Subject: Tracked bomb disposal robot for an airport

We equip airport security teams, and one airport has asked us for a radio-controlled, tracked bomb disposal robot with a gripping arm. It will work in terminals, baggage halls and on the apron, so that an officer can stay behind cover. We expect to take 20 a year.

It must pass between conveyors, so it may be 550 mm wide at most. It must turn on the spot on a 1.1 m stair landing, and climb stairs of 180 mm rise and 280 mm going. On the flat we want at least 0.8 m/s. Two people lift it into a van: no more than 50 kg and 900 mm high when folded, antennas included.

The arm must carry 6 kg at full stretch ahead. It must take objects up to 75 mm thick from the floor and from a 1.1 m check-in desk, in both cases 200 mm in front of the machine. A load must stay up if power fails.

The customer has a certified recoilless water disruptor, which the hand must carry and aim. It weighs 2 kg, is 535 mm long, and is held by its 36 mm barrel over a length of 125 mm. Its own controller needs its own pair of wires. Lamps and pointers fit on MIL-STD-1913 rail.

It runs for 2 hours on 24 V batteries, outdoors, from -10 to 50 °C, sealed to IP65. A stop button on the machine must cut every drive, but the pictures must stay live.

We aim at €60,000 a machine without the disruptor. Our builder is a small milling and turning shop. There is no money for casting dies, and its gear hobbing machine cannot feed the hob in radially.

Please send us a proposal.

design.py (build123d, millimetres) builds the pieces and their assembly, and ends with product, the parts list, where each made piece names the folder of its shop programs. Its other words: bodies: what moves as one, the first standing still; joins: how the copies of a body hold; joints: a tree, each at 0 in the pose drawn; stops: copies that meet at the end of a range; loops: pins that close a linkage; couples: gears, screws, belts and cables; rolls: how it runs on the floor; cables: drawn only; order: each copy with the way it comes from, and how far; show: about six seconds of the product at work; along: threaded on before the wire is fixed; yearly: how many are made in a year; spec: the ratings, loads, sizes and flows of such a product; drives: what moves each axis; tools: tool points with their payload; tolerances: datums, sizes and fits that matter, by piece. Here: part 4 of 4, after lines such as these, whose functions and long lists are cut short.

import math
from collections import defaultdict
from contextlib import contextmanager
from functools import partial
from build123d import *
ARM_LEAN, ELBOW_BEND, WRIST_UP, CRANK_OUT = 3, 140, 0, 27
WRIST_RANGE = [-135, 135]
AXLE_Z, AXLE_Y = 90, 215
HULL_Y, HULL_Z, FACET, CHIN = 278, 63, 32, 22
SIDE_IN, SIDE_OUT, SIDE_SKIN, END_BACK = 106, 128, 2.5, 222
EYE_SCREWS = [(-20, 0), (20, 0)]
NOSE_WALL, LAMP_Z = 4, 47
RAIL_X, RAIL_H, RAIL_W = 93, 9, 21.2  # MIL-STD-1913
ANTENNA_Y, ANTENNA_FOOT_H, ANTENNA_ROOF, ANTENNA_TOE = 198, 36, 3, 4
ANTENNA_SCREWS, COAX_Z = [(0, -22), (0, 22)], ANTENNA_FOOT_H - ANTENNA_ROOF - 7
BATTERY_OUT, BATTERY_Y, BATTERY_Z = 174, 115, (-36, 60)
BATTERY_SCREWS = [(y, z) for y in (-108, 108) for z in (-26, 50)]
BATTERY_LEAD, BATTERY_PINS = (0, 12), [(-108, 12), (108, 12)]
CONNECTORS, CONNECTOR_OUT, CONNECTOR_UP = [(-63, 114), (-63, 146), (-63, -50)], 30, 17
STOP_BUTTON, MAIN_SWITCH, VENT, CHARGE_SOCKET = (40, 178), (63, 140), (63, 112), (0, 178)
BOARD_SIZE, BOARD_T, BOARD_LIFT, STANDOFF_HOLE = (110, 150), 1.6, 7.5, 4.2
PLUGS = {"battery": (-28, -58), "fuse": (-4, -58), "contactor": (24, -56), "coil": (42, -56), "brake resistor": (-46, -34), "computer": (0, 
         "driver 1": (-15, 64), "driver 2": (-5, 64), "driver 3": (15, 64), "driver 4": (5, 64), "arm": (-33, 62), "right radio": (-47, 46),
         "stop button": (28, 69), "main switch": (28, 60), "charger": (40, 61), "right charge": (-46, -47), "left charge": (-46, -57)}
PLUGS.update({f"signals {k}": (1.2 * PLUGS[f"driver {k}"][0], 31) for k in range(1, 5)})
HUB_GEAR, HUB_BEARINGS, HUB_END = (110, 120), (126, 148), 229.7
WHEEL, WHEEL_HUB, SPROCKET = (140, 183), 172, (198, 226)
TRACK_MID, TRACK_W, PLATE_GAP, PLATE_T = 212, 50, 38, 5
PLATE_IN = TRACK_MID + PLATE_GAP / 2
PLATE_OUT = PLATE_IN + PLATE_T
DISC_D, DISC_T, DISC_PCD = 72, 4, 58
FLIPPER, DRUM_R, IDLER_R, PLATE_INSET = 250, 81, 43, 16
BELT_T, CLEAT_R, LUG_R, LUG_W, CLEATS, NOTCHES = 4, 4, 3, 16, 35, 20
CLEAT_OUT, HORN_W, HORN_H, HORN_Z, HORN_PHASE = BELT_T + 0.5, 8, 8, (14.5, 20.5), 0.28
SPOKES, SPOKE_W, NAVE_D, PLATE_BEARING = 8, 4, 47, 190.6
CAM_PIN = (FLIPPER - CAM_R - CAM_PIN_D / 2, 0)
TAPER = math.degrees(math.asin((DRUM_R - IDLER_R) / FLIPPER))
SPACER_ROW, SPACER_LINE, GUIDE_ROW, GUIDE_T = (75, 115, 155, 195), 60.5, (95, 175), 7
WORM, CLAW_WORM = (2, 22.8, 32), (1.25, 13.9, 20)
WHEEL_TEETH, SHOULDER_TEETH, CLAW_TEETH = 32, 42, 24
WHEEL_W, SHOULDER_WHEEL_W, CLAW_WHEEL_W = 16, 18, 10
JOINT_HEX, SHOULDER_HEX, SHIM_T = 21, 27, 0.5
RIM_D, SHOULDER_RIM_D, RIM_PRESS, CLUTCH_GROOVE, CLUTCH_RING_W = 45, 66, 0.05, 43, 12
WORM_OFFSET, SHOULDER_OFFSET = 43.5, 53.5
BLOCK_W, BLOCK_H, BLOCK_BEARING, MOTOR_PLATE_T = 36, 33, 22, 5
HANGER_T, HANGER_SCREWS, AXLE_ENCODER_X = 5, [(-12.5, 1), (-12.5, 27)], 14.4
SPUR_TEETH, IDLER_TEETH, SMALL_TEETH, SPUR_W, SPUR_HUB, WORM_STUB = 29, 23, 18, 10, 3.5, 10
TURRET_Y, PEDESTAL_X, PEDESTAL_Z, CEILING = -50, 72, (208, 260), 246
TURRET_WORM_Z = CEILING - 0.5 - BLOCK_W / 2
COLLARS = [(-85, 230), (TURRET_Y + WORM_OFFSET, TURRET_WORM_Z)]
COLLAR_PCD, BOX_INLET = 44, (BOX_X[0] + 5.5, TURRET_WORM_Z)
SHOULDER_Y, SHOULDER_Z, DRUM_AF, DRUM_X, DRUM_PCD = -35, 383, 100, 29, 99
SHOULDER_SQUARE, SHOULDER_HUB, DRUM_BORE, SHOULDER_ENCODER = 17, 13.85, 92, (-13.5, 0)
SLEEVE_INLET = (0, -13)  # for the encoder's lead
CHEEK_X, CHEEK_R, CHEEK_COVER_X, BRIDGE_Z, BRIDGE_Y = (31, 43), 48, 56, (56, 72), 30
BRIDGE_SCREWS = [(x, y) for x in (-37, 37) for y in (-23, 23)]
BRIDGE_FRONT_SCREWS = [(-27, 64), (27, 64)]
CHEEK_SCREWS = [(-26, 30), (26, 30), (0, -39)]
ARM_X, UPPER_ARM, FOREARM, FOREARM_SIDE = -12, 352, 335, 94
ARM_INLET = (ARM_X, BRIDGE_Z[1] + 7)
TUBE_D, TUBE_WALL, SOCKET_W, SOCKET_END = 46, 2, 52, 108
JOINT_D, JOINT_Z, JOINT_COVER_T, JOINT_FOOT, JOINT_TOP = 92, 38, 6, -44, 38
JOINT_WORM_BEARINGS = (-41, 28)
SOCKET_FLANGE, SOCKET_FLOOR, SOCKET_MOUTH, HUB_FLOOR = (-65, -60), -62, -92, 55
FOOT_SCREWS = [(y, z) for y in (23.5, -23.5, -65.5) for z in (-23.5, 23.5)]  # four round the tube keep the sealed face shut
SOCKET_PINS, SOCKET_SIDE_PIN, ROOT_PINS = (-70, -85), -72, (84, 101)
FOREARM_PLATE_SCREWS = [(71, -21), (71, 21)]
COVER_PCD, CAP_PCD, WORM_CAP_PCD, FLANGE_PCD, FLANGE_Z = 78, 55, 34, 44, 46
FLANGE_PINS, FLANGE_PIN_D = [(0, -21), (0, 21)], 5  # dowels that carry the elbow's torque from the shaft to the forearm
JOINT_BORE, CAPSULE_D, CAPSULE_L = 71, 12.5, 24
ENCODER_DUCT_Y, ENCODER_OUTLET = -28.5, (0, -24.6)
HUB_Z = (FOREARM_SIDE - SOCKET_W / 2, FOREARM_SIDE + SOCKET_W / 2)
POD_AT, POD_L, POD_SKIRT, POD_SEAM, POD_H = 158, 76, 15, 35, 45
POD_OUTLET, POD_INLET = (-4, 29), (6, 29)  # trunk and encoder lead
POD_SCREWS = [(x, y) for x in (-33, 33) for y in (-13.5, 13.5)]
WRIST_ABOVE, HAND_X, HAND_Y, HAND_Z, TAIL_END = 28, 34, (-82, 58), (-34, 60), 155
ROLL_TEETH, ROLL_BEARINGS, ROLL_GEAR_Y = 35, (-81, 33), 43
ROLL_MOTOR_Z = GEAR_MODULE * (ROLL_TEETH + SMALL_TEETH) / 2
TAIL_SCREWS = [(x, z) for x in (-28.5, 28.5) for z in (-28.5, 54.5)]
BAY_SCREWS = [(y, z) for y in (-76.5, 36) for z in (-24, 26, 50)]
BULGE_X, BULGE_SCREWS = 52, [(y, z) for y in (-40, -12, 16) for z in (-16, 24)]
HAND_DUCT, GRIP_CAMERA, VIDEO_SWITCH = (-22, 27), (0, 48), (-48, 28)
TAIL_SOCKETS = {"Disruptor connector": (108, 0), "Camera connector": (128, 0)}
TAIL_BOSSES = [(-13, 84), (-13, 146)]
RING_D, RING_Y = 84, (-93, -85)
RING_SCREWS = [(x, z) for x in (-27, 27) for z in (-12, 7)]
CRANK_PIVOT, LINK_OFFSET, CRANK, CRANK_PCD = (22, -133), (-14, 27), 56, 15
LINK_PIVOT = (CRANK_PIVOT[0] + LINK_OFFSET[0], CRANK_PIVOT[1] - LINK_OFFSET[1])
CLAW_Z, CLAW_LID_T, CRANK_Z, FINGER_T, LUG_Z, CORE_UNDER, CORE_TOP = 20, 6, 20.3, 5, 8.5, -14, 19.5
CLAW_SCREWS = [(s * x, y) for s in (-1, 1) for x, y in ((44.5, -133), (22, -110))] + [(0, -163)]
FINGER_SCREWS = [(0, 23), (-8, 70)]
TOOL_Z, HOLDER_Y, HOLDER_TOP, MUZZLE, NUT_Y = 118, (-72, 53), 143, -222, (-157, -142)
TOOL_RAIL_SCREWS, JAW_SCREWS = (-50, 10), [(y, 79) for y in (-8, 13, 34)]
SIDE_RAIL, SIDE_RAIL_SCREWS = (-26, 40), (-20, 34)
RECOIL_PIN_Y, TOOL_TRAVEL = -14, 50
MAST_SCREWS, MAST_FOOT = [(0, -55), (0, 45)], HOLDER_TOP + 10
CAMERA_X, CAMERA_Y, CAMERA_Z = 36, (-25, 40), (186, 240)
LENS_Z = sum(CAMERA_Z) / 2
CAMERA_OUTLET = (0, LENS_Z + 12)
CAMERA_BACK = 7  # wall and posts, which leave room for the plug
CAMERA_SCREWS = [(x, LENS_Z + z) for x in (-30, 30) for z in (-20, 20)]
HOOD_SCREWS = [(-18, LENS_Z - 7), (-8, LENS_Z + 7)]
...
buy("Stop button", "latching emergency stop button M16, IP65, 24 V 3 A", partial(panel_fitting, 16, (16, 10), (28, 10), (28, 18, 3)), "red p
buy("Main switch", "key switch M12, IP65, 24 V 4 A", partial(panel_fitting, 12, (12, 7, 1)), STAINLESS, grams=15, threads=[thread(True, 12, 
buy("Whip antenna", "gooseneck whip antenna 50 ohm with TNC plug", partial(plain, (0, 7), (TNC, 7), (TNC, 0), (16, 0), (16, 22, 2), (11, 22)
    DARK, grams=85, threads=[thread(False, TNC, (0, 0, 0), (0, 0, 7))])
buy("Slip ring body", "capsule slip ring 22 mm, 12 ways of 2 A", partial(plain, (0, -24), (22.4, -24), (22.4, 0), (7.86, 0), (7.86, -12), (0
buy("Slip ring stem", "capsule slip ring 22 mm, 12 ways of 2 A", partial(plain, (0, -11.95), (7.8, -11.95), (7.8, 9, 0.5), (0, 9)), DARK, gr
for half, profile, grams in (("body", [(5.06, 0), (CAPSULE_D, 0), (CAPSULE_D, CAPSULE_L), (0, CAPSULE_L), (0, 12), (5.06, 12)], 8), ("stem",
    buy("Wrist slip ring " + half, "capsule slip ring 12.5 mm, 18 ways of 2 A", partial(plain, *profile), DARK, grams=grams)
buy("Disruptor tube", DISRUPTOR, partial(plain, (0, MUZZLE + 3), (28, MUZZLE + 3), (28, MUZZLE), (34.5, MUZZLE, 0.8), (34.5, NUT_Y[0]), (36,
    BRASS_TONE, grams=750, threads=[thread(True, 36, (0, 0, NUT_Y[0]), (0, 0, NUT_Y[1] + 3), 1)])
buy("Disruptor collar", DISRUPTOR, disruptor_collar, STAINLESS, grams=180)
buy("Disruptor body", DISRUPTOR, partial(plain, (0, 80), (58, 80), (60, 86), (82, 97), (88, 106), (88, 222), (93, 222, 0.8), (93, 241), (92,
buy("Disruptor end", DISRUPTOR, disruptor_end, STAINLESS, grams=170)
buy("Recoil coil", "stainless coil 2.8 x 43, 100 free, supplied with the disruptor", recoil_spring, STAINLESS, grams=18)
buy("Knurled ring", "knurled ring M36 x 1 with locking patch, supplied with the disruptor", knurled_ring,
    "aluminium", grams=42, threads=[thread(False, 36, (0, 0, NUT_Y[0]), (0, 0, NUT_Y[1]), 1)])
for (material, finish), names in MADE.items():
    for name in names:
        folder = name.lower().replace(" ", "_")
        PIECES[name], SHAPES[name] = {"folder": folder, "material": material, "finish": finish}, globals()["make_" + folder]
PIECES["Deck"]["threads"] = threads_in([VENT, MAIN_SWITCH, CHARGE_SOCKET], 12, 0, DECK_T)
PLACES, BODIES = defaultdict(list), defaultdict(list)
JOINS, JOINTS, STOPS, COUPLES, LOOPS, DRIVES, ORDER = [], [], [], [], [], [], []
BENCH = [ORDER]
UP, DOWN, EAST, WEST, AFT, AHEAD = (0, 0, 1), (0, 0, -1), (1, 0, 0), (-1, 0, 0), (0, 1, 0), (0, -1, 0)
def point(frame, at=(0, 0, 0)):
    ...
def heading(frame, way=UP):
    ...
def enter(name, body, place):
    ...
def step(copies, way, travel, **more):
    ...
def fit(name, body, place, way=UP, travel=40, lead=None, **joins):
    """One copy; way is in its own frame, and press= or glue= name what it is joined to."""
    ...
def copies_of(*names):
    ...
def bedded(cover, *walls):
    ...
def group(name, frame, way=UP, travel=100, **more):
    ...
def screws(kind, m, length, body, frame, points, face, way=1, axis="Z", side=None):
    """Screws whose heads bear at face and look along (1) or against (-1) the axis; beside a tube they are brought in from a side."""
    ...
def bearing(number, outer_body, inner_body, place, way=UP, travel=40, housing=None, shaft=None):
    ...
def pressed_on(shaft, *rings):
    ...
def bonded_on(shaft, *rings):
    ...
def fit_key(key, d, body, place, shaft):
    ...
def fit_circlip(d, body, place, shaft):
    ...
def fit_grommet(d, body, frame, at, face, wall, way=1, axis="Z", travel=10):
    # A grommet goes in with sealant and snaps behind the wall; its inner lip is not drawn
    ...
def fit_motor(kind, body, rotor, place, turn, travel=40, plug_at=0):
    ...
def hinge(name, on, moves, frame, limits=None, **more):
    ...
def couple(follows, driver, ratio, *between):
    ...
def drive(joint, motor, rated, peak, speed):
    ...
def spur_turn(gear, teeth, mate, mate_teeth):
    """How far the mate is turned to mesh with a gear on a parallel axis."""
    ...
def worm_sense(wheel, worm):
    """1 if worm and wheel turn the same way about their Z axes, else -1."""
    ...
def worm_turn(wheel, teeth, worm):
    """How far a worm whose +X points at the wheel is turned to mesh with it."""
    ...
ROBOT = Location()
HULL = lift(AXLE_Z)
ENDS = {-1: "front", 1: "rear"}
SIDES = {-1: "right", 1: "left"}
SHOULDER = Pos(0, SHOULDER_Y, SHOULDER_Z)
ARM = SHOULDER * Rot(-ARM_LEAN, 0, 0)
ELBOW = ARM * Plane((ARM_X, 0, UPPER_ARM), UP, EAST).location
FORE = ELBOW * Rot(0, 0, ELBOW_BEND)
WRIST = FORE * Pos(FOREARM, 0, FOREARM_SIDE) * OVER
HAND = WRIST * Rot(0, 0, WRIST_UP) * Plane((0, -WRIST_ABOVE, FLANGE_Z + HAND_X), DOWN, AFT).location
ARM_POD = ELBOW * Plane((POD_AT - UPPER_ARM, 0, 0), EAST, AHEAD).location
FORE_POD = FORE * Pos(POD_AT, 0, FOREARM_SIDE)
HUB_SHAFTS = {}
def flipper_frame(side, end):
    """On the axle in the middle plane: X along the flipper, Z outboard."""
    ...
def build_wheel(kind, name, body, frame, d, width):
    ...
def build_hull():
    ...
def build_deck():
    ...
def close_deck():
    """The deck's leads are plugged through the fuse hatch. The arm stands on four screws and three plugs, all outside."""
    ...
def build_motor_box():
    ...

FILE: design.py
def build_corner(side, end):
    corner, flipper = f"{ENDS[end]} {SIDES[side]}", ENDS[end] + " flippers"
    wheel, idler, hub = corner + " wheel", corner + " idler", flipper_frame(side, end)
    middle = hub * lift(TRACK_MID)
    tip, skin = middle * Pos(FLIPPER, 0), PLATE_GAP / 2 + PLATE_T
    fit_key(DRUM_KEY, 35, wheel, hub * lift(SPROCKET[0]) * OVER, HUB_SHAFTS[corner])
    with group(wheel, hub, UP, 110):
        drum = fit("Wheel drum", wheel, hub)
        tread = fit("Wheel tread", wheel, Plane(point(hub, (0, 0, WHEEL[0])), DOWN, heading(hub)).location, UP, 70, glue=drum)
    ROLLING.append([wheel, tread])
    with group(corner + " flipper", hub, UP, 70):
        inboard = middle * OVER * lift(PLATE_GAP / 2)
        plate = fit("Inner flipper plate", flipper, inboard)
        fit("Dowel 3x6", flipper, inboard * Pos(*CAM_PIN, -3), DOWN, 10, press=plate)
        bonded_on(drum, bearing("6809", flipper, wheel, hub * lift(PLATE_BEARING), housing=plate))
        for k, turn in enumerate((Location(), OVER)):
            run = middle * turn * Rot(0, 0, -TAPER)
            with group(f"{corner} guide {k + 1}", middle):
                fit("Flipper spacer", flipper, run)
                fit("Track guide", flipper, run, AFT)
                screws("Countersunk", 3, 8, flipper, run, [(t, 0) for t in GUIDE_ROW], DRUM_R - LUG_R - 0.5, 1, "Y")
        with group(idler, tip):
            axle = fit("Idler axle", flipper, tip)
            roller = fit("Tip idler", idler, tip)
            for turn in (Location(), OVER):
                bearing("6000", idler, flipper, tip * turn * lift(6), housing=roller, shaft=axle)
                fit("Tension cam", flipper, tip * turn * lift(14))
        screws("Button", 3, 10, flipper, middle, PLATE_SCREWS, -skin, -1)
        screws("Button", 5, 12, flipper, tip, CENTRE, -skin, -1)
        sprocket = fit("Sprocket", wheel, middle)
        track, cord = (enter(name, flipper, middle) for name in ("Track", "Track cord"))
        BENCH[-1].extend({"put": [copy], "in_place": "wound"} for copy in (track, cord))
        JOINS.append([track, cord, "overmould"])
        pins = [enter("Track pin", flipper, middle * Pos(x, y, -TRACK_W / 2 - 1)) for x, y in track_stations(CLEAT_OUT)]
        step(pins, heading(hub), 60)
        pressed_on(track, *pins)
    fit_circlip(35, wheel, hub * lift(SPROCKET[1]), HUB_SHAFTS[corner])
    with group(corner + " outer plate", hub, UP, 40):
        outboard = middle * lift(PLATE_GAP / 2)
        plate = fit("Outer flipper plate", flipper, outboard)
        fit("Dowel 3x6", flipper, outboard * Pos(*CAM_PIN, -3), DOWN, 10, press=plate)
        fit("Hub disc", flipper, hub)
        screws("Cap", 4, 10, flipper, hub, bolt_circle(DISC_PCD, 6), PLATE_OUT + DISC_T)
        fit("Thrust washer", flipper, hub * lift(PLATE_IN - 1), DOWN)  # on the greased boss
    screws("Button", 3, 10, flipper, middle, PLATE_SCREWS, skin)
    screws("Button", 5, 12, flipper, tip, CENTRE, skin)
    fit("End washer", flipper, hub * lift(PLATE_OUT + DISC_T))
    screws("Button", 6, 16, flipper, hub, CENTRE, PLATE_OUT + DISC_T + 2)
    hinge(idler, flipper, idler, tip)
    COUPLES.append({"follows": idler, "drive": wheel, "between": [roller, sprocket], "belt": track})


def build_pitch_joint(kind, frame, angle, on, moves, limits, **more):
    """Elbow and wrist: a motor in the tube, a spur pair, and a worm on the output wheel."""
    joint, out = kind.lower(), frame * Rot(0, 0, angle)
    shaft_body, rotor = joint + " worm", joint + " motor"
    line, face = frame * facing(JOINT_WORM, 0, 1, "X"), frame * facing((0, 0), SOCKET_FLOOR, 1, "X")
    spin, gear_x = line * Rot(0, 0, worm_turn(out, WHEEL_TEETH, line)), JOINT_GEAR_X - SPUR_W
    housing = fit("Joint housing", on, frame)
    fit_grommet(2.5, on, frame, ENCODER_OUTLET, -JOINT_D / 2, housing, -1, "Y")
    deep = bearing("7001", on, shaft_body, line * lift(JOINT_WORM_BEARINGS[0]), UP, 90)
    main = bearing("6005", on, moves, frame * lift(19), DOWN, 70, housing=housing)
    fit("Joint seal", on, frame * lift(JOINT_Z - 4), press=housing)
    shaft = fit("Joint shaft", moves, out, UP, 85)
    with group(joint + " wheel", out, DOWN, 60):
        hub, wheel = build_wheel("Joint", "Worm wheel", moves, out, RIM_D, WHEEL_W)
    bonded_on(shaft, hub)
    fit("Joint spacer", moves, out * lift(-24), DOWN)
    cover = fit("Joint cover", on, frame, DOWN)
    screws("Cap", 3, 10, on, frame, COVER_SCREWS, 2 - JOINT_Z, -1)
    bearing("6004", on, moves, frame * lift(2 - JOINT_Z), DOWN, housing=cover, shaft=shaft)
    fit_circlip(20, moves, out * lift(2 - JOINT_Z) * OVER, shaft)
    if kind == "Wrist":
        capsule, stem = (enter("Wrist slip ring " + part, body, frame * lift(0.5 - JOINT_Z)) for part, body in (("body", moves), ("stem", on)))
        step([capsule, stem], heading(frame, DOWN), 30)
        bonded_on(shaft, capsule)
    fit("Encoder magnet", moves, out * lift(-JOINT_Z - 1.5), DOWN, glue=shaft)
    with group(joint + " encoder", frame, DOWN, 20):
        cap = fit(kind + " cap", on, frame)
        if kind == "Wrist":
            fit_grommet(6, on, frame, (0, 0), -JOINT_Z - 11, cap, -1)
            bonded_on(cap, stem)
        fit("Output encoder", on, frame * lift(-JOINT_Z - 6), glue=cap)
    screws("Cap", 3, 10, on, frame, bolt_circle(CAP_PCD, 8, 22.5), -JOINT_Z - 4, -1)
    worm = fit("Joint worm", shaft_body, spin, UP, 100, lead(WORM))
    pressed_on(shaft, main)
    bonded_on(worm, deep, bearing("7001", on, shaft_body, line * lift(JOINT_WORM_BEARINGS[1])))
    fit("Shim 28", on, line * lift(JOINT_WORM_BEARINGS[1] + 8))
    bedded(fit("Worm cap", on, line * lift(JOINT_TOP)), housing)
    screws("Button", 3, 8, on, line, bolt_circle(WORM_CAP_PCD, 6, 30), JOINT_TOP + 3.5)
    fit_key(GEAR_KEY, WORM_STUB, shaft_body, spin * lift(JOINT_GEAR_X + SPUR_HUB - GEAR_KEY[2] / 2), worm)
    gear = fit("Spur gear", shaft_body, spin * lift(gear_x), DOWN, glue=worm)
    turn = spur_turn(spin, SPUR_TEETH, face, SPUR_TEETH)
    with group(joint + " gear case", frame, WEST, 30):
        bedded(fit("Joint gear case", on, frame), housing)
        motor = fit_motor(kind, on, rotor, face, turn, 60)
        screws("Countersunk", 3, 10, on, face, motor_screws(32), MOTOR_PLATE_T)
        pinion = fit("Joint pinion", rotor, face * lift(JOINT_GEAR_X - SOCKET_FLOOR) * Rot(0, 0, turn) * OVER, DOWN, glue=motor[1])
    bedded(cover, housing, cap)
    hinge(joint, on, moves, frame, limits, **more)
    hinge(shaft_body, on, shaft_body, line)
    hinge(rotor, on, rotor, face)
    couple(shaft_body, joint, worm_sense(out, line) * WHEEL_TEETH, worm, wheel)
    couple(rotor, shaft_body, -1, pinion, gear)
    return motor


@contextmanager
def link_end(name, body, tube, frame, pod):
    """A socket is bonded on the tube, and the joint that is built meanwhile is screwed to it; then comes the pod with its driver."""
    socket = fit("Joint socket", body, frame, EAST, glue=tube)
    screws("Cap", 3, 5, body, frame, [(x, 0) for x in SOCKET_PINS], SOCKET_W / 2, 1, "Y")
    screws("Cap", 3, 5, body, frame, [(SOCKET_SIDE_PIN, 0)], -SOCKET_W / 2, -1)
    with group(name, frame, EAST, 120):
        yield
    bedded(socket, copies_of("Joint gear case")[-1])
    for pair, side in ((FOOT_SCREWS[:2], AFT), (FOOT_SCREWS[2:], AHEAD)):
        screws("Cap", 4, 25, body, frame, pair, SOCKET_FLANGE[0] + 1.5, -1, "X", side)
    shell = fit("Driver pod", body, pod, glue=tube)
    fit_grommet(6, body, pod, POD_OUTLET, POD_L / 2, shell, 1, "X")
    fit_grommet(2.5, body, pod, POD_INLET, POD_L / 2, shell, 1, "X")
    with group(body + " pod lid", pod, UP, 20):
        lid = bedded(fit("Pod lid", body, pod), shell)
        fit("Joint driver", body, pod * lift(POD_H - 3) * OVER, glue=lid)
    screws("Tapping", 2.9, 9.5, body, pod, POD_SCREWS, POD_SEAM + 2)


def build_arm():
    for turn in (0, 180):
        frame = ARM * Rot(0, 0, turn)
        fit("Shoulder cheek", "upper arm", frame, EAST)
        fit("End washer", "upper arm", frame * facing((0, 0), CHEEK_X[1], 1, "X"))
        screws("Button", 6, 16, "upper arm", frame, CENTRE, CHEEK_X[1] + 2, 1, "X")
        fit("Cheek cover", "upper arm", frame, EAST)
        screws("Cap", 3, 10, "upper arm", frame, CHEEK_SCREWS, CHEEK_COVER_X - 9, 1, "X")
    bridge = fit("Shoulder bridge", "upper arm", ARM)
    fit_grommet(7, "upper arm", ARM, ARM_INLET, SOCKET_W / 2, bridge, 1, "Y")
    screws("Cap", 5, 20, "upper arm", ARM, BRIDGE_SCREWS, BRIDGE_Z[1] - 4)
    screws("Cap", 3, 5, "upper arm", ARM, BRIDGE_FRONT_SCREWS, -BRIDGE_Y, -1, "Y")
    tube = fit("Upper arm tube", "upper arm", ARM * Pos(ARM_X, 0) * Rot(0, 0, -90), glue=bridge)
    screws("Cap", 3, 5, "upper arm", ARM, [(ARM_X, z) for z in ROOT_PINS], -SOCKET_W / 2, -1, "Y")
    with link_end("elbow", "upper arm", tube, ELBOW, ARM_POD):
        # Over the last 9 degrees backward the forearm bends a gooseneck antenna aside, unless the shoulder leans ahead.
        motor = build_pitch_joint("Elbow", ELBOW, ELBOW_BEND, "upper arm", "forearm", [-115 - ELBOW_BEND, 155 - ELBOW_BEND])
    drive("elbow", motor, 70, 100, 20)
    with group("elbow ring", FORE, UP, 40):
        spacer = fit("Elbow ring", "forearm", FORE)
        for at in FLANGE_PINS:
            fit("Dowel 5x40", "forearm", FORE * Pos(*at, JOINT_Z + 1.5), DOWN, press=spacer)
    with group("forearm and hand", FORE, UP, 250):
        build_forearm()
        build_hand()
        build_tools()
    screws("Cap", 5, 35, "forearm", FORE, bolt_circle(FLANGE_PCD, 6), HUB_Z[0] + 6)
    lid = bedded(fit("Forearm lid", "forearm", FORE * lift(HUB_Z[1])), *copies_of("Forearm hub"))
    fit_grommet(6, "forearm", FORE, (0, 0), HUB_Z[1] + 4, lid)
    screws("Button", 3, 8, "forearm", FORE, COVER_SCREWS, HUB_Z[1] + 4)


def build_forearm():
    hub = fit("Forearm hub", "forearm", FORE)
    tube = fit("Forearm tube", "forearm", FORE * Plane((0, 0, FOREARM_SIDE), AHEAD, EAST).location, UP, 60, glue=hub)
    screws("Cap", 3, 5, "forearm", FORE, [(x, FOREARM_SIDE) for x in ROOT_PINS], -SOCKET_W / 2, -1, "Y")
    crest = FORE * facing((0, FOREARM_SIDE), -SOCKET_W / 2, -1, "Y")
    fit("Forearm plate", "forearm", crest)
    screws("Cap", 3, 8, "forearm", crest, FOREARM_PLATE_SCREWS, 2)
    with link_end("wrist", "forearm", tube, WRIST, FORE_POD):
        # The disruptor's tail lies over the elbow: while a loop in its plug tells that it is fitted, the computer stops the wrist 3 degrees up.
        # For claw work it slides out of its holder, which keeps the camera; then the unfolded arm has the wrist's whole range.
        motor = build_pitch_joint("Wrist", WRIST, WRIST_UP, "forearm", "hand", WRIST_RANGE, after={"elbow": -70})
    drive("wrist", motor, 25, 50, 45)

def build_claw(axis):
    housing, top = fit("Claw housing", "claw base", HAND), CLAW_Z - CLAW_LID_T
    line, quarter = axis * lift(CRANK_PIVOT[1]), Rot(0, 0, -90 / CLAW_TEETH)
    frames = {s: HAND * Plane((s * CRANK_PIVOT[0], CRANK_PIVOT[1], 0), (s, 0, 0), (0, 0, -s)).location for s in SIDES}
    swing, reach = Rot(0, 0, 90 - CRANK_OUT), Pos(*polar(CRANK, 90 - CRANK_OUT))
    # The right wheel lies the other way up, which sets its teeth half a pitch on.
    wheel_places = {1: frames[1] * swing * quarter, -1: frames[-1] * swing * OVER * quarter}
    spin = line * Rot(0, 0, turn := worm_turn(wheel_places[1], CLAW_TEETH, line))
    fit("Shim 19", "claw base", line * lift(CLAW_BEARINGS[1] - SHIM_T), UP, 65)
    nose = bearing("7198", "claw base", "claw worm", line * lift(CLAW_BEARINGS[1]), UP, 65)
    wheels = {}
    for s, side in SIDES.items():
        with group(crank := side + " crank", wheel_places[s], DOWN, 50):
            spindle, wheels[s] = fit("Claw spindle", crank, wheel_places[s]), fit("Claw wheel", crank, wheel_places[s], DOWN)
            bonded_on(spindle, wheels[s])
            fit("Dowel 4x28", crank, wheel_places[s] * facing(CLAW_PIN, -14, 1, "X"), press=spindle)
    # The rear bearing is pressed on at the bench, with the worm's nose on the anvil, and slides into its bore as the worm is screwed in.
    with group("claw worm", spin, UP, 65, lead=lead(CLAW_WORM), at=spin.position):
        worm = fit("Claw worm", "claw worm", spin)
        bearing("7198", "claw base", "claw worm", line * lift(CLAW_BEARINGS[0]), shaft=worm)
        screws("Set", 3, 4, "claw worm", spin, [(0, CLAW_SET_SCREW)], 5.5, 1, "X")  # tightened through the housing once the motor is in
    bonded_on(worm, nose)
    for s, side in SIDES.items():
        fit("Claw link", side + " link", frames[s] * Pos(*LINK_OFFSET) * swing, EAST)
        fit("Dowel 4x30", "claw base", HAND * Pos(s * LINK_PIVOT[0], LINK_PIVOT[1], top - 30), press=housing)
    with group("roll hub", axis, UP, 30):
        hub = fit("Roll hub", "claw base", axis)
        motor = fit_motor("Claw", "claw base", "claw worm", axis * lift(RING_Y[0] + 5) * OVER, -turn, 170)
        screws("Cap", 2, 6, "claw base", axis, motor_screws(22), RING_Y[0] + 2.6, -1)
    screws("Button", 4, 16, "claw base", HAND, RING_SCREWS, RING_Y[1], 1, "Y")
    JOINS.append([worm, motor[1], "glue"])
    bedded(fit("Claw lid", "claw base", HAND), housing)
    screws("Cap", 3, 8, "claw base", HAND, CLAW_SCREWS, CLAW_Z - 3.3)
    for s in SIDES:
        step([enter("Claw seal", "claw base", HAND * Pos(*at, s * (CLAW_Z - CLAW_GLAND[1] + 0.75))) for at in CRANK_PIVOTS], heading(HAND) * s, 10)
    for s, side in SIDES.items():
        crank, finger, link, tip = side + " crank", side + " finger", side + " link", frames[s] * reach
        with group(finger, tip, EAST, 50):
            core = fit("Finger core", finger, tip)
            fit("Jaw pad", finger, tip * lift(1 - LUG_Z), WEST, glue=core)
            fit("Finger plate", finger, tip * lift(CORE_TOP))
            fit("Finger plate", finger, tip * lift(CORE_UNDER - FINGER_T), DOWN)
            screws("Cap", 3, 10, finger, tip, FINGER_SCREWS, CORE_TOP + FINGER_T)
            screws("Cap", 3, 10, finger, tip, FINGER_SCREWS, CORE_UNDER - FINGER_T, -1)
        fit("Dowel 4x30", finger, tip * Pos(*LINK_OFFSET, CORE_UNDER + 2), press=core)
        pin = fit("Dowel 5x40", crank, tip * lift(-20))
        for turn_over in (Location(), OVER):
            fit("Claw crank", crank, frames[s] * swing * turn_over, press=pin)
            screws("Cap", 3, 10, crank, frames[s] * swing * turn_over, bolt_circle(CRANK_PCD, 3, 60), CRANK_Z + FINGER_T)
        hinge("claw" if s > 0 else crank, "claw base", crank, frames[s] * OVER, [3.5 - CRANK_OUT, 90 - CRANK_OUT] if s > 0 else None)
        hinge(finger, crank, finger, tip)
        hinge(link, "claw base", link, frames[s] * Pos(*LINK_OFFSET))
        LOOPS.append({"between": [link, finger], "at": point(tip, LINK_OFFSET), "axis": heading(tip)})
    hinge("claw worm", "claw base", "claw worm", line)
    couple("claw worm", "claw", worm_sense(frames[1] * OVER, line) * CLAW_TEETH, worm, wheels[1])
    couple("right crank", "claw worm", worm_sense(frames[-1] * OVER, line) / CLAW_TEETH, wheels[-1], worm)
    drive("claw", motor, 16, 24, 50)  # 35 degrees a second under the rated torque
    return hub


def build_hand():
    body, axis = fit("Hand body", "hand", HAND, WEST, 20), HAND * facing((0, 0), 0, 1, "Y")
    screws("Cap", 5, 12, "hand", HAND, bolt_circle(FLANGE_PCD, 6, 0, (0, WRIST_ABOVE)), HAND_X - 5, -1, "X")
    rings = [bearing("6807", "hand", "claw base", axis * lift(y), way, 30, housing=body) for y, way in zip(ROLL_BEARINGS, (DOWN, UP))]
    upper = HAND * facing((0, ROLL_MOTOR_Z), 0, 1, "Y")
    steady = bearing("688", "hand", "roll motor", upper * lift(ROLL_BEARINGS[1] + 2), housing=body)
    fit("Grip camera", "hand", HAND * facing(GRIP_CAMERA, HAND_Y[0], -1, "Y"), glue=body)
    fit("Video switch", "hand", HAND * facing(VIDEO_SWITCH, HAND_X - 5, -1, "X"), UP, 70, glue=body)
    hinge("wrist roll", "hand", "claw base", axis * lift(ROLL_BEARINGS[0]))
    with group("claw", axis, DOWN, 150):
        hub = build_claw(axis)
    bonded_on(hub, *rings)
    fit_key(HUB_KEY, 35, "claw base", axis * lift(ROLL_GEAR_Y + SPUR_W / 2) * OVER, hub)
    gear = fit("Roll gear", "claw base", axis * lift(ROLL_GEAR_Y), glue=hub)
    fit_circlip(35, "claw base", axis * lift(ROLL_GEAR_Y + SPUR_W), hub)
    slip = axis * lift(HAND_Y[1] - 1)
    capsule = enter("Slip ring body", "claw base", slip)
    step([capsule, stem := enter("Slip ring stem", "hand", slip)], heading(slip), 30)
    JOINS.append([capsule, hub, "glue"])
    turn, face = spur_turn(axis, ROLL_TEETH, upper, SMALL_TEETH), upper * lift(HAND_Y[1] + MOTOR_PLATE_T)
    with group("roll motor", axis, UP, 25):
        plate = bedded(fit("Roll motor plate", "hand", HAND, glue=stem), body)
        motor = fit_motor("Roll", "hand", "roll motor", face * OVER, -turn, plug_at=-90)
        screws("Countersunk", 3, 10, "hand", upper, motor_screws(32), HAND_Y[1], -1)
        pinion = fit("Small pinion", "roll motor", upper * lift(ROLL_GEAR_Y) * Rot(0, 0, turn), DOWN, glue=motor[1])
    bonded_on(motor[1], steady)
    with group("tail cover", HAND, AFT, 95):
        bedded(fit("Tail cover", "hand", HAND), plate)
        for name, at in TAIL_SOCKETS.items():
            fit(name, "hand", HAND * facing(at, HAND_X, 1, "X") * Rot(0, 0, -90))
            BENCH[-1].append({"put": [enter("Lock nut M8", "hand", HAND * facing(at, HAND_X - 2.5, -1, "X"))], "path": [heading(HAND, WEST) * 12, heading(HAND, AHEAD) * 90]})
        screws("Tapping", 2.9, 6.5, "hand", HAND, TAIL_BOSSES, HAND_Z[1] + 7)
    screws("Cap", 3, 16, "hand", HAND, TAIL_SCREWS, HAND_Y[1] + MOTOR_PLATE_T + 4, 1, "Y")
    with group("hand cover", HAND, WEST, 20):
        bedded(fit("Hand cover", "hand", HAND), body)
        fit("Hand driver", "hand", HAND * facing((-12, 4), 3 - BULGE_X, 1, "X"))
        screws("Cap", 3, 8, "hand", HAND, BULGE_SCREWS, -BULGE_X, -1, "X")
    screws("Cap", 3, 8, "hand", HAND, BAY_SCREWS, -HAND_X - 3, -1, "X")
    hinge("roll motor", "hand", "roll motor", face)
    couple("roll motor", "wrist roll", -ROLL_TEETH / SMALL_TEETH, pinion, gear)
    drive("wrist roll", motor, 12, 20, 45)


def build_tools():
    mount, top, axis = "tool mount", HAND * lift(HAND_Z[1]), HAND * facing((0, TOOL_Z), 0, 1, "Y")
    tool_rail = fit("Tool rail", "hand", top)
    screws("Countersunk", 5, 16, "hand", top, [(0, y) for y in TOOL_RAIL_SCREWS], RAIL_H)
    pin = fit("Dowel 5x12", "hand", top * Pos(0, RECOIL_PIN_Y), press=tool_rail)
    holder = fit("Disruptor holder", mount, HAND)
    JOINTS.append({"name": "tool slide", "type": "slide", "on": "hand", "moves": mount, "at": point(top, (0, 0, RAIL_H)), "axis": heading(HAND, AHEAD),
                   "range": [0, TOOL_TRAVEL], "holds_by": ["Rail clamp-1", tool_rail]})
    STOPS.extend({"joint": "tool slide", "at": at, "between": [holder, pin]} for at in (0, TOOL_TRAVEL))
    for frame in (HAND, HAND * Pos(0, 2 * JAW_SCREWS[1][0]) * Rot(0, 0, 180)):
        BENCH[-1].append({"put": [enter("Rail clamp", mount, frame)], "path": [heading(frame, EAST) * 14, heading(frame) * 90]})
        screws("Cap", 5, 16, mount, frame, JAW_SCREWS, 17, 1, "X")
    flank = HAND * Pos(-22, 0, TOOL_Z) * Rot(0, -90, 0)
    fit("Side rail", mount, flank)
    screws("Countersunk", 3, 12, mount, flank, [(0, y) for y in SIDE_RAIL_SCREWS], RAIL_H)
    step([enter("Disruptor " + part, mount, axis) for part in ("tube", "collar", "body", "end")], heading(axis), 280)
    fit("Recoil coil", mount, axis * lift(NUT_Y[1]), DOWN, 160)
    fit("Knurled ring", mount, axis, DOWN, 90)
    lens = HAND * facing((0, LENS_Z), CAMERA_Y[0], -1, "Y")
    case = fit("Camera case", mount, HAND)
    fit_grommet(5, mount, HAND, CAMERA_OUTLET, CAMERA_Y[1], case, 1, "Y")
    screws("Cap", 4, 16, mount, HAND, MAST_SCREWS, MAST_FOOT)
    fit("Aiming camera", mount, lens * lift(-6) * OVER, DOWN, 70)
    screws("Button", 3, 12, mount, lens, EYE_SCREWS, CAMERA_Y[0] - CAMERA_Y[1], -1)
    with group("camera front", lens, UP, 20):
        front = bedded(fit("Camera front", mount, HAND), case)
        fit("Camera window", mount, lens, DOWN, glue=front)
    screws("Tapping", 2.9, 9.5, mount, HAND, CAMERA_SCREWS, CAMERA_Y[0] - 3.5, -1, "Y")
    fit("Camera hood", mount, HAND, UP, 50)
    for s in SIDES:
        screws("Tapping", 2.9, 9.5, mount, HAND, HOOD_SCREWS, s * (CAMERA_X + 2.5), s, "X")


ROLLING = []
build_hull()
with group("deck", HULL, UP, 40):
    build_deck()
close_deck()
build_motor_box()
for side in SIDES:
    flank = HULL * Rot(0, 0, 90 - 90 * side)
    wall = copies_of("Hull side")[side > 0]
    for at in BATTERY_PINS:
        fit("Dowel 4x16", "hull", flank * facing(at, SIDE_OUT - 7, 1, "X"), press=wall)
    fit("Battery gasket", "hull", flank * facing((0, 0), SIDE_OUT, 1, "X"), glue=wall)
    with group(SIDES[side] + " battery", flank, EAST, 120):
        case = fit("Battery case", "hull", flank)
        fit("Battery pack", "hull", flank * facing(BATTERY_LEAD, BATTERY_OUT - 3, -1, "X"), UP, 50, glue=case)
    screws("Cap", 4, 12, "hull", flank, BATTERY_SCREWS, SIDE_OUT + 5, 1, "X")
build_arm()
for side in SIDES:
    for end in ENDS:
        build_corner(side, end)
    fit("Whip antenna", "hull", Pos(side * RAIL_X, ANTENNA_Y, RAIL_TOP + ANTENNA_FOOT_H + 4))


# ---------------------------------------------------------------- harness

CABLES = []


def via(body, frame, *corners):
    return [(body, point(frame, corner)) for corner in corners]


def terminal(copy, out, at=(0, 0)):
    """From a unit's socket, straight out to the first corner."""
    name, number = copy.split("-")
    body = next(body for body, copies in BODIES.items() if copy in copies)
    return via(body, PLACES[name][int(number) - 1] * OUTLETS[name], at, (*at, out))


def plug(name, out):
    return via("hull", PLACES["Power board"][0] * lift(BOARD_T), PLUGS[name], (*PLUGS[name], out))


def cable(d, *runs, finish="black rubber"):
    """Through the runs' corners, bent at 3.8 diameters; corners on no body hang free. The last run is given from its terminal."""
    bodies, corners = zip(*sum(runs[:-1], []), *reversed(runs[-1]))
    sides = [b - a for a, b in zip(corners, corners[1:])]
    bends = [0, *(math.tan(math.radians(a.get_angle(b)) / 2) + 0.01 for a, b in zip(sides, sides[1:])), 0]
    through = [[bodies[0], corners[0], sides[0].normalized()]]
    for k in range(1, len(sides)):
        back = bends[k] * min(3.8 * d, *(sides[j].length / (bends[j] + bends[j + 1]) for j in (k - 1, k)))
        for way, sign in ((sides[k - 1].normalized(), -1), (sides[k].normalized(), 1)):
            if bodies[k] and (corners[k] + way * sign * back - through[-1][1]).length > 0.1 * back:
                through.append([bodies[k], corners[k] + way * sign * back, way])
    if len(sides) > 1 and (corners[-1] - through[-1][1]).length < 0.1 * back:
        through.pop()
    CABLES.append({"d": d, "finish": finish, "through": through + [[bodies[-1], corners[-1], sides[-1].normalized()]]})


def wire_hull():
    inside = partial(via, "hull", ROBOT)
    cable(6, plug("battery", 36), terminal("Ideal diode-1", 32))
    cable(6, plug("contactor", 52), terminal("Contactor-1", 30, (-6, 0)))
    cable(3, plug("coil", 42), terminal("Contactor-1", 20, (8, 0)))
    cable(4, plug("brake resistor", 50), terminal("Brake resistor-1", 62))
    cable(4, plug("computer", 76), terminal("Computer-1", 16, (0, -2)))
    cable(3, terminal("Disruptor controller-1", 66, (8, 0)), terminal("Computer-1", 15, (-11, -2)))
    for name, at, high in (("stop button", STOP_BUTTON, 129), ("main switch", MAIN_SWITCH, 133), ("charger", CHARGE_SOCKET, 124)):
        cable(3, plug(name, high - 39), inside((*at, 145), (*at, high)))
    for k, high in enumerate((32, 44, 32, 44), 1):
        cable(6, plug(f"driver {k}", high), terminal(f"Dual servo driver-{k}", high - 8))
        cable(2.5, plug(f"signals {k}", high - 7), terminal(f"Dual servo driver-{k}", high - 15, (4.5, -3)))
    for n, side in enumerate(SIDES):
        cable(6, terminal(f"Battery pack-{n + 1}", 55), terminal("Ideal diode-1", 59, (side * 8, 0)))
        cable(3, terminal(f"Battery pack-{n + 1}", 45, (9, 0)), plug(SIDES[side] + " charge", 70))
        cable(3, plug(SIDES[side] + " radio", 46), terminal(f"Radio-{n + 1}", 36, (-side * 9, 0)))
        cable(3, terminal(f"Radio-{n + 1}", 56), terminal("Computer-1", 11, (side * 6, -2)))
        cable(2.5, terminal(f"Radio-{n + 1}", 78, (side * 12, 0)), inside((*COAX_HOLES[n], 127), (*COAX_HOLES[n], RAIL_TOP + COAX_Z)),
              via("hull", PLACES["Antenna foot"][n], (0, -13, COAX_Z), (0, COAX_HOLES[n][1] - ANTENNA_Y, COAX_Z)))
        for k, end in enumerate(ENDS):
            cable(6, terminal(f"Dual servo driver-{2 * n + 1}", 43, (9 * end, 0)), terminal(f"Wheel motor-{2 * n + k + 1}", 22))
    for k, end in enumerate(ENDS):
        frame = HULL * Rot(0, 0, 90 + 90 * end)
        cable(6, terminal("Dual servo driver-4", 50, (-9, 3 * end)), terminal(f"Flipper motor-{k + 1}", 28))
        cable(2, terminal("Dual servo driver-4", 22, (9, 2 * end)), inside((30, end * 90, 66)), inside((AXLE_ENCODER_X, end * (AXLE_Y - 3.5), 66), (AXLE_ENCODER_X, end * 140, 66)))
        cable(3, via("hull", frame, (18, -258, 0), (18, -242, 0), (18, -242, 29)), terminal("Computer-1", 12, (-end * 10, 2)))
        cable(2, via("hull", frame, (0, -270, LAMP_Z), (0, -262, LAMP_Z), (0, -253, 39), (0, -185, 39)), terminal("Computer-1", 8, (end * 3, 2)))


def wire_turret():
    fixed, level = partial(via, "hull", ROBOT), AXLE_Z + HULL_Z + CONNECTOR_UP
    under = [fixed((x, y, 144), (x, y, 119)) for x, y in CONNECTORS]
    over = [fixed((x - CONNECTOR_OUT, y, level), (out, y, level)) for (x, y), out in zip(CONNECTORS, (-150, -160, -160))]
    plug_x, motor_y = BOX_INLET[0], TURRET_Y + WORM_OFFSET
    cable(7, plug("arm", 60), under[0])
    cable(3, terminal("Disruptor controller-1", 76, (-8, 0)), fixed(*[(CONNECTORS[0][0] - 6, CONNECTORS[0][1], z) for z in (144, 131)]))
    cable(6, terminal("Dual servo driver-2", 66, (-9, 0)), under[1])
    cable(5, terminal("Dual servo driver-2", 60, (9, 0)), under[2])
    # Clips on the hull's side hold the three leads 20 inboard of the flippers' sweep.
    cable(6, over[1], fixed((-160, 36, 160), (-160, 36, 206), (-146, 122, 208), (-138, 122, 256)), via(None, ROBOT, (-122, 128, 356), (-14, 126, 352)), via("turret", ROBOT, (-10, 108, 303)),
          terminal("Shoulder motor-1", 80))
    cable(2.5, via("turret", SHOULDER, *[spot(SHOULDER_ENCODER, y, "Y") for y in (DRUM_AF / 2 - 3, 68)], (-40, 72, -44), (-62, 124, -44)), terminal("Shoulder motor-1", 70, SLEEVE_INLET))
    cable(5, over[2], fixed((-160, -10, TURRET_WORM_Z), (-160, 56, TURRET_WORM_Z)), fixed((plug_x, motor_y + 6, TURRET_WORM_Z), (plug_x, 56, TURRET_WORM_Z)))
    cable(2.5, fixed((-8, -58, 209.5), (-45, -85, 211), (-50, *COLLARS[0]), (plug_x, *COLLARS[0])), fixed((plug_x, motor_y - 6, TURRET_WORM_Z), (plug_x, -40, TURRET_WORM_Z)))
    inlet = ARM_INLET[1]
    cable(7, over[0], fixed((-146, 16, 160), (-146, 16, 212), (-133, 98, 214)), via(None, ROBOT, (-105, 92, 385)), via("upper arm", ARM, (ARM_X, 75, inlet), (ARM_X, 0, inlet)), terminal("Joint driver-1", 32, (-4, 0)))


def wire_arm():
    cable(5, terminal("Joint driver-1", 32, (4, 0)), terminal("Elbow motor-1", 4))
    cable(5, terminal("Joint driver-2", 32, (4, 0)), terminal("Wrist motor-1", 2))
    for k, (body, joint, pod) in enumerate((("upper arm", ELBOW, ARM_POD), ("forearm", WRIST, FORE_POD)), 1):
        duct = [(0, -12, -JOINT_Z - 4), (0, -15, -JOINT_Z - 2.2), (0, ENCODER_DUCT_Y, -JOINT_Z - 2.2), (0, ENCODER_DUCT_Y, ENCODER_OUTLET[1]), (0, -60, ENCODER_OUTLET[1])]
        cable(2.5, via(body, joint, *duct, (-24, -60, -32), (-76, -52, -32)), via(body, pod, (62, *POD_INLET)), via(body, pod, (13, 3, 32), (26, *POD_INLET)))
    cable(6, via("upper arm", ARM_POD, (13, -2, 32), (26, *POD_OUTLET), (75, *POD_OUTLET)), via(None, ELBOW, (-95, -55, 153)), via("forearm", FORE, (0, 0, 153), (0, 0, FOREARM_SIDE)),
          terminal("Joint driver-2", 32, (-4, 0)))
    cable(6, via("forearm", FORE_POD, (13, -2, 32), (26, *POD_OUTLET), (60, *POD_OUTLET)), via("forearm", WRIST, (0, 0, -JOINT_Z - 8), (0, 0, -76), (-50, 0, -76)))
    hand, mount, (x, z), capsule = partial(via, "hand", HAND), partial(via, "tool mount", HAND), HAND_DUCT, CAPSULE_L + 0.5 - JOINT_Z
    cable(5, via("hand", WRIST, (-1.2, 0, capsule)), hand((0, 1.2, WRIST_ABOVE)), terminal("Hand driver-1", 14, (8, 0)))
    cable(3, terminal("Video switch-1", 24, (-9, 0)), terminal("Hand driver-1", 16, (3, -2)))
    cable(2, hand(*[spot(GRIP_CAMERA, y, "Y") for y in (HAND_Y[0] + 22, VIDEO_SWITCH[0])]), terminal("Video switch-1", 20))
    cable(3, terminal("Hand driver-1", 11.5, (-10, 0)), hand((x - 2, 15, z - 2), (x - 2, 80, z - 2), (x + 4, 110, 6)), terminal("Roll motor-1", 14))
    cable(3, terminal("Hand driver-1", 11.5, (-6, 2)), hand((x - 2, 15, z + 2), (x - 2, 85, z + 2)), hand((0, HAND_Y[1] + 8, 0), (0, 85, 0)))
    cable(3, via("claw base", HAND, (0, HAND_Y[1] - 25, 0)), terminal("Claw motor-1", 10))
    (tool_y, level), (camera_y, _) = TAIL_SOCKETS.values()
    cable(3, terminal("Video switch-1", 40, (9, -1)), hand((x + 2, 22, z + 2), (x + 2, 92, z + 2), (-14, camera_y, level - 4)), hand((HAND_X - 6, camera_y, level), (14, camera_y, level)))
    cable(5, hand((HAND_X + 9, camera_y, level + 16), (HAND_X + 9, camera_y, 60), (52, camera_y, 100), (52, camera_y, 140)),
          mount((40, 125, 212)), mount(*[spot(CAMERA_OUTLET, y, "Y") for y in (CAMERA_Y[1] - CAMERA_BACK, 85)]), finish="grey rubber")
    cable(2, via("hand", WRIST, (3, 0, capsule)), hand((14, -3, WRIST_ABOVE), (0, -3, 38), (x + 2, 14, 34), (x + 2, 24, z - 2), (x + 2, 70, z - 2), (0, tool_y, level + 8)),
          hand((HAND_X - 6, tool_y, level), (16, tool_y, level)))
    cable(2, terminal("Hand driver-1", 14, (12, 3)), hand((x, 76, z)), hand((HAND_X - 6, tool_y, level - 2.5), (4, tool_y, level - 2.5)))
    # The bight in the disruptor's lead pays out as its holder slides ahead.
    cable(3, hand((HAND_X + 9, tool_y, level + 16), (HAND_X + 9, tool_y, 46), (HAND_X + 9, 42, 70)), mount((25, 74, TOOL_Z), (46, 74, TOOL_Z)))


wire_hull()
wire_turret()
wire_arm()

def copies(name):
    piece = SHAPES[name]()
    return [place * piece for place in PLACES[name]]


if __name__ == "__main__":
    assembly = Compound(children=[
        *copies("Hull side"),  # Hull side
        *copies("Bearing carrier"),  # Bearing carrier
        *copies("Bearing 6807 outer"),  # Bearing 6807 outer
        *copies("Bearing 6807 inner"),  # Bearing 6807 inner
        *copies("Bearing spacer"),  # Bearing spacer
        *copies("Hub seal"),  # Hub seal
        *copies("Cap screw M4x10, thread lock"),  # Cap screw M4x10, thread lock
        *copies("Hub shaft"),  # Hub shaft
        *copies("Axle bush"),  # Axle bush
        *copies("Axle seal"),  # Axle seal
        *copies("Key 6x4x10"),  # Key 6x4x10
        *copies("Hub gear"),  # Hub gear
        *copies("Circlip 35"),  # Circlip 35
        *copies("Seal sleeve"),  # Seal sleeve
        *copies("Motor mount"),  # Motor mount
        *copies("Wheel motor"),  # Wheel motor
        *copies("Wheel motor shaft"),  # Wheel motor shaft
        *copies("Countersunk screw M4x10, thread lock"),  # Countersunk screw M4x10, thread lock
        *copies("Drive pinion"),  # Drive pinion
        *copies("Flipper axle"),  # Flipper axle
        *copies("Key 6x6x22"),  # Key 6x6x22
        *copies("Clutch hub"),  # Clutch hub
        *copies("Flipper clutch ring"),  # Flipper clutch ring
        *copies("Clutch wheel"),  # Clutch wheel
        *copies("Circlip 45"),  # Circlip 45
        *copies("Axle magnet ring"),  # Axle magnet ring
        *copies("Worm block"),  # Worm block
        *copies("Shim 28"),  # Shim 28
        *copies("Socket worm"),  # Socket worm
        *copies("Bearing 7001 outer"),  # Bearing 7001 outer
        *copies("Bearing 7001 inner"),  # Bearing 7001 inner
        *copies("Worm motor plate"),  # Worm motor plate
        *copies("Flipper motor"),  # Flipper motor
        *copies("Flipper motor shaft"),  # Flipper motor shaft
        *copies("Countersunk screw M3x10, thread lock"),  # Countersunk screw M3x10, thread lock
        *copies("Cap screw M3x10, thread lock"),  # Cap screw M3x10, thread lock
        *copies("Dowel 4x12"),  # Dowel 4x12
        *copies("Axle encoder"),  # Axle encoder
        *copies("Axle hanger"),  # Axle hanger
        *copies("Hanger bush"),  # Hanger bush
        *copies("Hull end"),  # Hull end
        *copies("Driving camera"),  # Driving camera
        *copies("Camera bezel"),  # Camera bezel
        *copies("Camera window"),  # Camera window
        *copies("Button screw M3x8, thread lock"),  # Button screw M3x8, thread lock
        *copies("Lamp lead bush"),  # Lamp lead bush
        *copies("Lamp hood"),  # Lamp hood
        *copies("Lamp"),  # Lamp
        *copies("Cap screw M4x25, thread lock"),  # Cap screw M4x25, thread lock
        *copies("Floor"),  # Floor
        *copies("Board standoff"),  # Board standoff
        *copies("Power board"),  # Power board
        *copies("Dual servo driver"),  # Dual servo driver
        *copies("Radio"),  # Radio
        *copies("Contactor"),  # Contactor
        *copies("Brake resistor"),  # Brake resistor
        *copies("Ideal diode"),  # Ideal diode
        *copies("Disruptor controller"),  # Disruptor controller
        *copies("Button screw M4x8, thread lock"),  # Button screw M4x8, thread lock
        *copies("Deck"),  # Deck
        *copies("Grommet 2.5"),  # Grommet 2.5
        *copies("Finned hatch"),  # Finned hatch
        *copies("Computer"),  # Computer
        *copies("Hatch seal"),  # Hatch seal
        *copies("Button screw M3x10, thread lock"),  # Button screw M3x10, thread lock
        *copies("Deck rail"),  # Deck rail
        *copies("Cap screw M6x10, thread lock"),  # Cap screw M6x10, thread lock
        *copies("Antenna foot"),  # Antenna foot
        *copies("Antenna jack"),  # Antenna jack
        *copies("Lock nut TNC"),  # Lock nut TNC
        *copies("Cap screw M4x12, thread lock"),  # Cap screw M4x12, thread lock
        *copies("Deck connector"),  # Deck connector
        *copies("Lock nut M20"),  # Lock nut M20
        *copies("Breather"),  # Breather
        *copies("Stop button"),  # Stop button
        *copies("Main switch"),  # Main switch
        *copies("Charge socket"),  # Charge socket
        *copies("Fuse hatch"),  # Fuse hatch
        *copies("Fuse hatch seal"),  # Fuse hatch seal
        *copies("Cable clip 7"),  # Cable clip 7
        *copies("Cable clip 6"),  # Cable clip 6
        *copies("Cable clip 5"),  # Cable clip 5
        *copies("Pedestal"),  # Pedestal
        *copies("Turret bearing outer"),  # Turret bearing outer
        *copies("Turret bearing inner"),  # Turret bearing inner
        *copies("Cap screw M4x16, thread lock"),  # Cap screw M4x16, thread lock
        *copies("Dowel 8x24"),  # Dowel 8x24
        *copies("Turret body"),  # Turret body
        *copies("Turret plate"),  # Turret plate
        *copies("Countersunk screw M5x16, thread lock"),  # Countersunk screw M5x16, thread lock
        *copies("Bearing 6005 outer"),  # Bearing 6005 outer
        *copies("Bearing 6005 inner"),  # Bearing 6005 inner
        *copies("Shoulder hub"),  # Shoulder hub
        *copies("Key 6x6x16"),  # Key 6x6x16
        *copies("Shoulder wheel"),  # Shoulder wheel
        *copies("Shoulder shaft"),  # Shoulder shaft
        *copies("Shoulder magnet ring"),  # Shoulder magnet ring
        *copies("Shoulder cover"),  # Shoulder cover
        *copies("Shoulder worm"),  # Shoulder worm
        *copies("Shoulder gear case"),  # Shoulder gear case
        *copies("Shoulder motor"),  # Shoulder motor
        *copies("Shoulder motor shaft"),  # Shoulder motor shaft
        *copies("Finned sleeve"),  # Finned sleeve
        *copies("Sleeve cap"),  # Sleeve cap
        *copies("Grommet 6"),  # Grommet 6
        *copies("Cap screw M3x8, thread lock"),  # Cap screw M3x8, thread lock
        *copies("Countersunk screw M4x12, thread lock"),  # Countersunk screw M4x12, thread lock
        *copies("Key 3x3x14"),  # Key 3x3x14
        *copies("Spur gear"),  # Spur gear
        *copies("Idler gear"),  # Idler gear
        *copies("Small pinion"),  # Small pinion
        *copies("Shoulder gear lid"),  # Shoulder gear lid
        *copies("Bearing 608 outer"),  # Bearing 608 outer
        *copies("Bearing 608 inner"),  # Bearing 608 inner
        *copies("Cap screw M3x5, thread lock"),  # Cap screw M3x5, thread lock
        *copies("Turret spindle"),  # Turret spindle
        *copies("Key 6x6x20"),  # Key 6x6x20
        *copies("Turret clutch ring"),  # Turret clutch ring
        *copies("Turret motor"),  # Turret motor
        *copies("Turret motor shaft"),  # Turret motor shaft
        *copies("Circlip 20"),  # Circlip 20
        *copies("Encoder magnet"),  # Encoder magnet
        *copies("Pedestal pan"),  # Pedestal pan
        *copies("Output encoder"),  # Output encoder
        *copies("Pedestal leg A"),  # Pedestal leg A
        *copies("Cap screw M5x20, thread lock"),  # Cap screw M5x20, thread lock
        *copies("Pedestal leg B"),  # Pedestal leg B
        *copies("Cap screw M6x16, thread lock"),  # Cap screw M6x16, thread lock
        *copies("Finned collar"),  # Finned collar
        *copies("Motor box"),  # Motor box
        *copies("Grommet 5"),  # Grommet 5
        *copies("Cap screw M4x20, thread lock"),  # Cap screw M4x20, thread lock
        *copies("Motor box lid"),  # Motor box lid
        *copies("Tapping screw 2.9x9.5"),  # Tapping screw 2.9x9.5
        *copies("Dowel 4x16"),  # Dowel 4x16
        *copies("Battery gasket"),  # Battery gasket
        *copies("Battery case"),  # Battery case
        *copies("Battery pack"),  # Battery pack
        *copies("Shoulder cheek"),  # Shoulder cheek
        *copies("End washer"),  # End washer
        *copies("Button screw M6x16, thread lock"),  # Button screw M6x16, thread lock
        *copies("Cheek cover"),  # Cheek cover
        *copies("Shoulder bridge"),  # Shoulder bridge
        *copies("Grommet 7"),  # Grommet 7
        *copies("Upper arm tube"),  # Upper arm tube
        *copies("Joint socket"),  # Joint socket
        *copies("Joint housing"),  # Joint housing
        *copies("Joint seal"),  # Joint seal
        *copies("Joint shaft"),  # Joint shaft
        *copies("Joint hub"),  # Joint hub
        *copies("Worm wheel"),  # Worm wheel
        *copies("Joint spacer"),  # Joint spacer
        *copies("Joint cover"),  # Joint cover
        *copies("Bearing 6004 outer"),  # Bearing 6004 outer
        *copies("Bearing 6004 inner"),  # Bearing 6004 inner
        *copies("Elbow cap"),  # Elbow cap
        *copies("Joint worm"),  # Joint worm
        *copies("Worm cap"),  # Worm cap
        *copies("Joint gear case"),  # Joint gear case
        *copies("Elbow motor"),  # Elbow motor
        *copies("Elbow motor shaft"),  # Elbow motor shaft
        *copies("Joint pinion"),  # Joint pinion
        *copies("Driver pod"),  # Driver pod
        *copies("Pod lid"),  # Pod lid
        *copies("Joint driver"),  # Joint driver
        *copies("Elbow ring"),  # Elbow ring
        *copies("Forearm hub"),  # Forearm hub
        *copies("Forearm tube"),  # Forearm tube
        *copies("Forearm plate"),  # Forearm plate
        *copies("Wrist slip ring body"),  # Wrist slip ring body
        *copies("Wrist slip ring stem"),  # Wrist slip ring stem
        *copies("Wrist cap"),  # Wrist cap
        *copies("Wrist motor"),  # Wrist motor
        *copies("Wrist motor shaft"),  # Wrist motor shaft
        *copies("Hand body"),  # Hand body
        *copies("Cap screw M5x12, thread lock"),  # Cap screw M5x12, thread lock
        *copies("Bearing 688 outer"),  # Bearing 688 outer
        *copies("Bearing 688 inner"),  # Bearing 688 inner
        *copies("Grip camera"),  # Grip camera
        *copies("Video switch"),  # Video switch
        *copies("Claw housing"),  # Claw housing
        *copies("Shim 19"),  # Shim 19
        *copies("Bearing 7198 outer"),  # Bearing 7198 outer
        *copies("Bearing 7198 inner"),  # Bearing 7198 inner
        *copies("Claw spindle"),  # Claw spindle
        *copies("Claw wheel"),  # Claw wheel
        *copies("Dowel 4x28"),  # Dowel 4x28
        *copies("Claw worm"),  # Claw worm
        *copies("Set screw M3x4, thread lock"),  # Set screw M3x4, thread lock
        *copies("Claw link"),  # Claw link
        *copies("Dowel 4x30"),  # Dowel 4x30
        *copies("Roll hub"),  # Roll hub
        *copies("Claw motor"),  # Claw motor
        *copies("Claw motor shaft"),  # Claw motor shaft
        *copies("Cap screw M2x6, thread lock"),  # Cap screw M2x6, thread lock
        *copies("Button screw M4x16, thread lock"),  # Button screw M4x16, thread lock
        *copies("Claw lid"),  # Claw lid
        *copies("Claw seal"),  # Claw seal
        *copies("Finger core"),  # Finger core
        *copies("Jaw pad"),  # Jaw pad
        *copies("Finger plate"),  # Finger plate
        *copies("Dowel 5x40"),  # Dowel 5x40
        *copies("Claw crank"),  # Claw crank
        *copies("Roll gear"),  # Roll gear
        *copies("Slip ring body"),  # Slip ring body
        *copies("Slip ring stem"),  # Slip ring stem
        *copies("Roll motor plate"),  # Roll motor plate
        *copies("Roll motor"),  # Roll motor
        *copies("Roll motor shaft"),  # Roll motor shaft
        *copies("Tail cover"),  # Tail cover
        *copies("Disruptor connector"),  # Disruptor connector
        *copies("Lock nut M8"),  # Lock nut M8
        *copies("Camera connector"),  # Camera connector
        *copies("Tapping screw 2.9x6.5"),  # Tapping screw 2.9x6.5
        *copies("Cap screw M3x16, thread lock"),  # Cap screw M3x16, thread lock
        *copies("Hand cover"),  # Hand cover
        *copies("Hand driver"),  # Hand driver
        *copies("Tool rail"),  # Tool rail
        *copies("Dowel 5x12"),  # Dowel 5x12
        *copies("Disruptor holder"),  # Disruptor holder
        *copies("Rail clamp"),  # Rail clamp
        *copies("Cap screw M5x16, thread lock"),  # Cap screw M5x16, thread lock
        *copies("Side rail"),  # Side rail
        *copies("Countersunk screw M3x12, thread lock"),  # Countersunk screw M3x12, thread lock
        *copies("Disruptor tube"),  # Disruptor tube
        *copies("Disruptor collar"),  # Disruptor collar
        *copies("Disruptor body"),  # Disruptor body
        *copies("Disruptor end"),  # Disruptor end
        *copies("Recoil coil"),  # Recoil coil
        *copies("Knurled ring"),  # Knurled ring
        *copies("Camera case"),  # Camera case
        *copies("Aiming camera"),  # Aiming camera
        *copies("Button screw M3x12, thread lock"),  # Button screw M3x12, thread lock
        *copies("Camera front"),  # Camera front
        *copies("Camera hood"),  # Camera hood
        *copies("Cap screw M5x35, thread lock"),  # Cap screw M5x35, thread lock
        *copies("Forearm lid"),  # Forearm lid
        *copies("Key 6x4x45"),  # Key 6x4x45
        *copies("Wheel drum"),  # Wheel drum
        *copies("Wheel tread"),  # Wheel tread
        *copies("Inner flipper plate"),  # Inner flipper plate
        *copies("Dowel 3x6"),  # Dowel 3x6
        *copies("Bearing 6809 outer"),  # Bearing 6809 outer
        *copies("Bearing 6809 inner"),  # Bearing 6809 inner
        *copies("Flipper spacer"),  # Flipper spacer
        *copies("Track guide"),  # Track guide
        *copies("Countersunk screw M3x8, thread lock"),  # Countersunk screw M3x8, thread lock
        *copies("Idler axle"),  # Idler axle
        *copies("Tip idler"),  # Tip idler
        *copies("Bearing 6000 outer"),  # Bearing 6000 outer
        *copies("Bearing 6000 inner"),  # Bearing 6000 inner
        *copies("Tension cam"),  # Tension cam
        *copies("Button screw M5x12, thread lock"),  # Button screw M5x12, thread lock
        *copies("Sprocket"),  # Sprocket
        *copies("Track"),  # Track
        *copies("Track cord"),  # Track cord
        *copies("Track pin"),  # Track pin
        *copies("Outer flipper plate"),  # Outer flipper plate
        *copies("Hub disc"),  # Hub disc
        *copies("Thrust washer"),  # Thrust washer
        *copies("Whip antenna"),  # Whip antenna
    ])

CLOSE_SIZES = {
    "Shoulder shaft": [{"at": [x, y, s * (CHEEK_X[0] + 5)], "place": 0.02} for s in (-1, 1) for x, y in bolt_circle(SHOULDER_SQUARE - 2 * SLIP, 4)],
    "Hub shaft": [{"at": [0, 0, z], "d": d, "size": "js7"} for z, d in ((sum(HUB_GEAR) / 2, 35), (WHEEL_HUB, 35 - PRESS))],
    "Hub gear": [{"at": [0, 0, SPUR_W / 2], "size": "H7"}],
    "Wheel drum": [{"at": [0, 0, WHEEL[1]], "size": "H7"}],
    "Sprocket": [{"at": [0, 0, 0], "size": "H7"}],
    **{name: [{"at": [x, y, z], "position": 0.03} for x, y in FLANGE_PINS]
       for name, z in (("Joint shaft", FLANGE_Z - 3), ("Elbow ring", FLANGE_Z + 3), ("Forearm hub", HUB_Z[0] + 3))},
}

product = {
    "name": "Tracked bomb disposal robot with four flippers and a manipulator arm",
    "yearly": 20,
    "pieces": PIECES,
    "bodies": dict(BODIES),
    "joins": JOINS,
    # A range is the joint's own; within the ranges links, tools and flippers can meet, and the computer keeps them apart.
    "joints": JOINTS,
    "stops": STOPS,
    "couples": COUPLES,
    "loops": LOOPS,
    "drives": DRIVES,
    "tools": [{"on": "Jaw pad-1", "at": point(HAND, (0, -244, 0)), "payload_kg": 6}],
    "tolerances": {name: {"general": "ISO 2768-fH", "features": features} for name, features in CLOSE_SIZES.items()},
    "rolls": {"along": AHEAD, "wheels": ROLLING},
    # Rails: two 24 V 7.5 Ah packs -> ideal diodes, so that neither feeds the other -> power board, 30 A fuse -> contactor -> motor rail 24 V,
    #   20 A lasting; the computer holds the peak to 30 A. Branch fuses: 20 A for each side's wheels, 15 A for the flippers, 15 A for turret and shoulder, 10 A for the arm.
    #   After a 3 A fuse and the main switch: 12 V 2 A for radios, cameras and lamps; 5 V 2 A for the computer.
    # The rail is precharged through 15 ohm, and the contactor closes once the computer reads it within 3 V of the packs. From 30.5 V a chopper sheds braking energy in the brake resistor.
    # The packs are charged in place from the deck's socket, at 4 A through a 5 A fuse, each through its own diode; to be swapped, a case hangs on two dowels.
    # Stop: the button takes the supply from the contactor's coil, from the precharge and from every driver's enable input, so a welded contact cannot keep the drives on;
    #   the computer finds one by the rail's voltage. Its link watchdog opens the coil too. Video stays live.
    # Each motor lead carries its phases (0.75 mm2 in the 6 mm leads), brake and encoder. Dual servo driver-1: right wheels; -2: turret and shoulder, with their output encoders;
    #   -3: left wheels; -4: flippers and their axle encoders. Joint driver-1: elbow and its output encoder; -2: wrist likewise. Hand driver: roll, and the claw through the slip ring.
    # The arm trunk takes the motor rail, 12 V, enable, CAN and video from the deck to both pods, and through the wrist's slip ring to the hand.
    #   There a video switch feeds the grip and aiming cameras, and puts one of them on the trunk's video line.
    # The disruptor's controller reaches the socket on the hand by a screened pair of its own in the trunk, apart from the robot's supply.
    #   The socket's other two contacts take the loop in the disruptor's plug to a digital input of the hand driver.
    "cables": CABLES,
    "order": ORDER,
    "show": [
        {"move": {"roll": 250, "front flippers": 66, "rear flippers": -48}, "seconds": 1.5},
        {"move": {"shoulder": 42, "elbow": -42, "wrist": -8, "claw": 50}, "seconds": 1.5},
        {"move": {"claw": -12}, "seconds": 0.8},
        {"move": {"shoulder": 12, "elbow": -62, "wrist": -35, "wrist roll": 90, "turret": 50}, "seconds": 1.5},
        {"move": {"roll": 0, "front flippers": 0, "rear flippers": 0, "turret": 0, "shoulder": 0, "elbow": 0, "wrist": 0, "wrist roll": 0, "claw": 0}, "seconds": 1.7},
    ],
    # Power, run time, sealing class and temperatures are the design's aims.
    "spec": {"grams": 39500, "volts": 24, "watts": 120, "run_hours": 2, "ip": 65, "use": "vehicle, outdoor", "celsius": [-10, 50]},
}
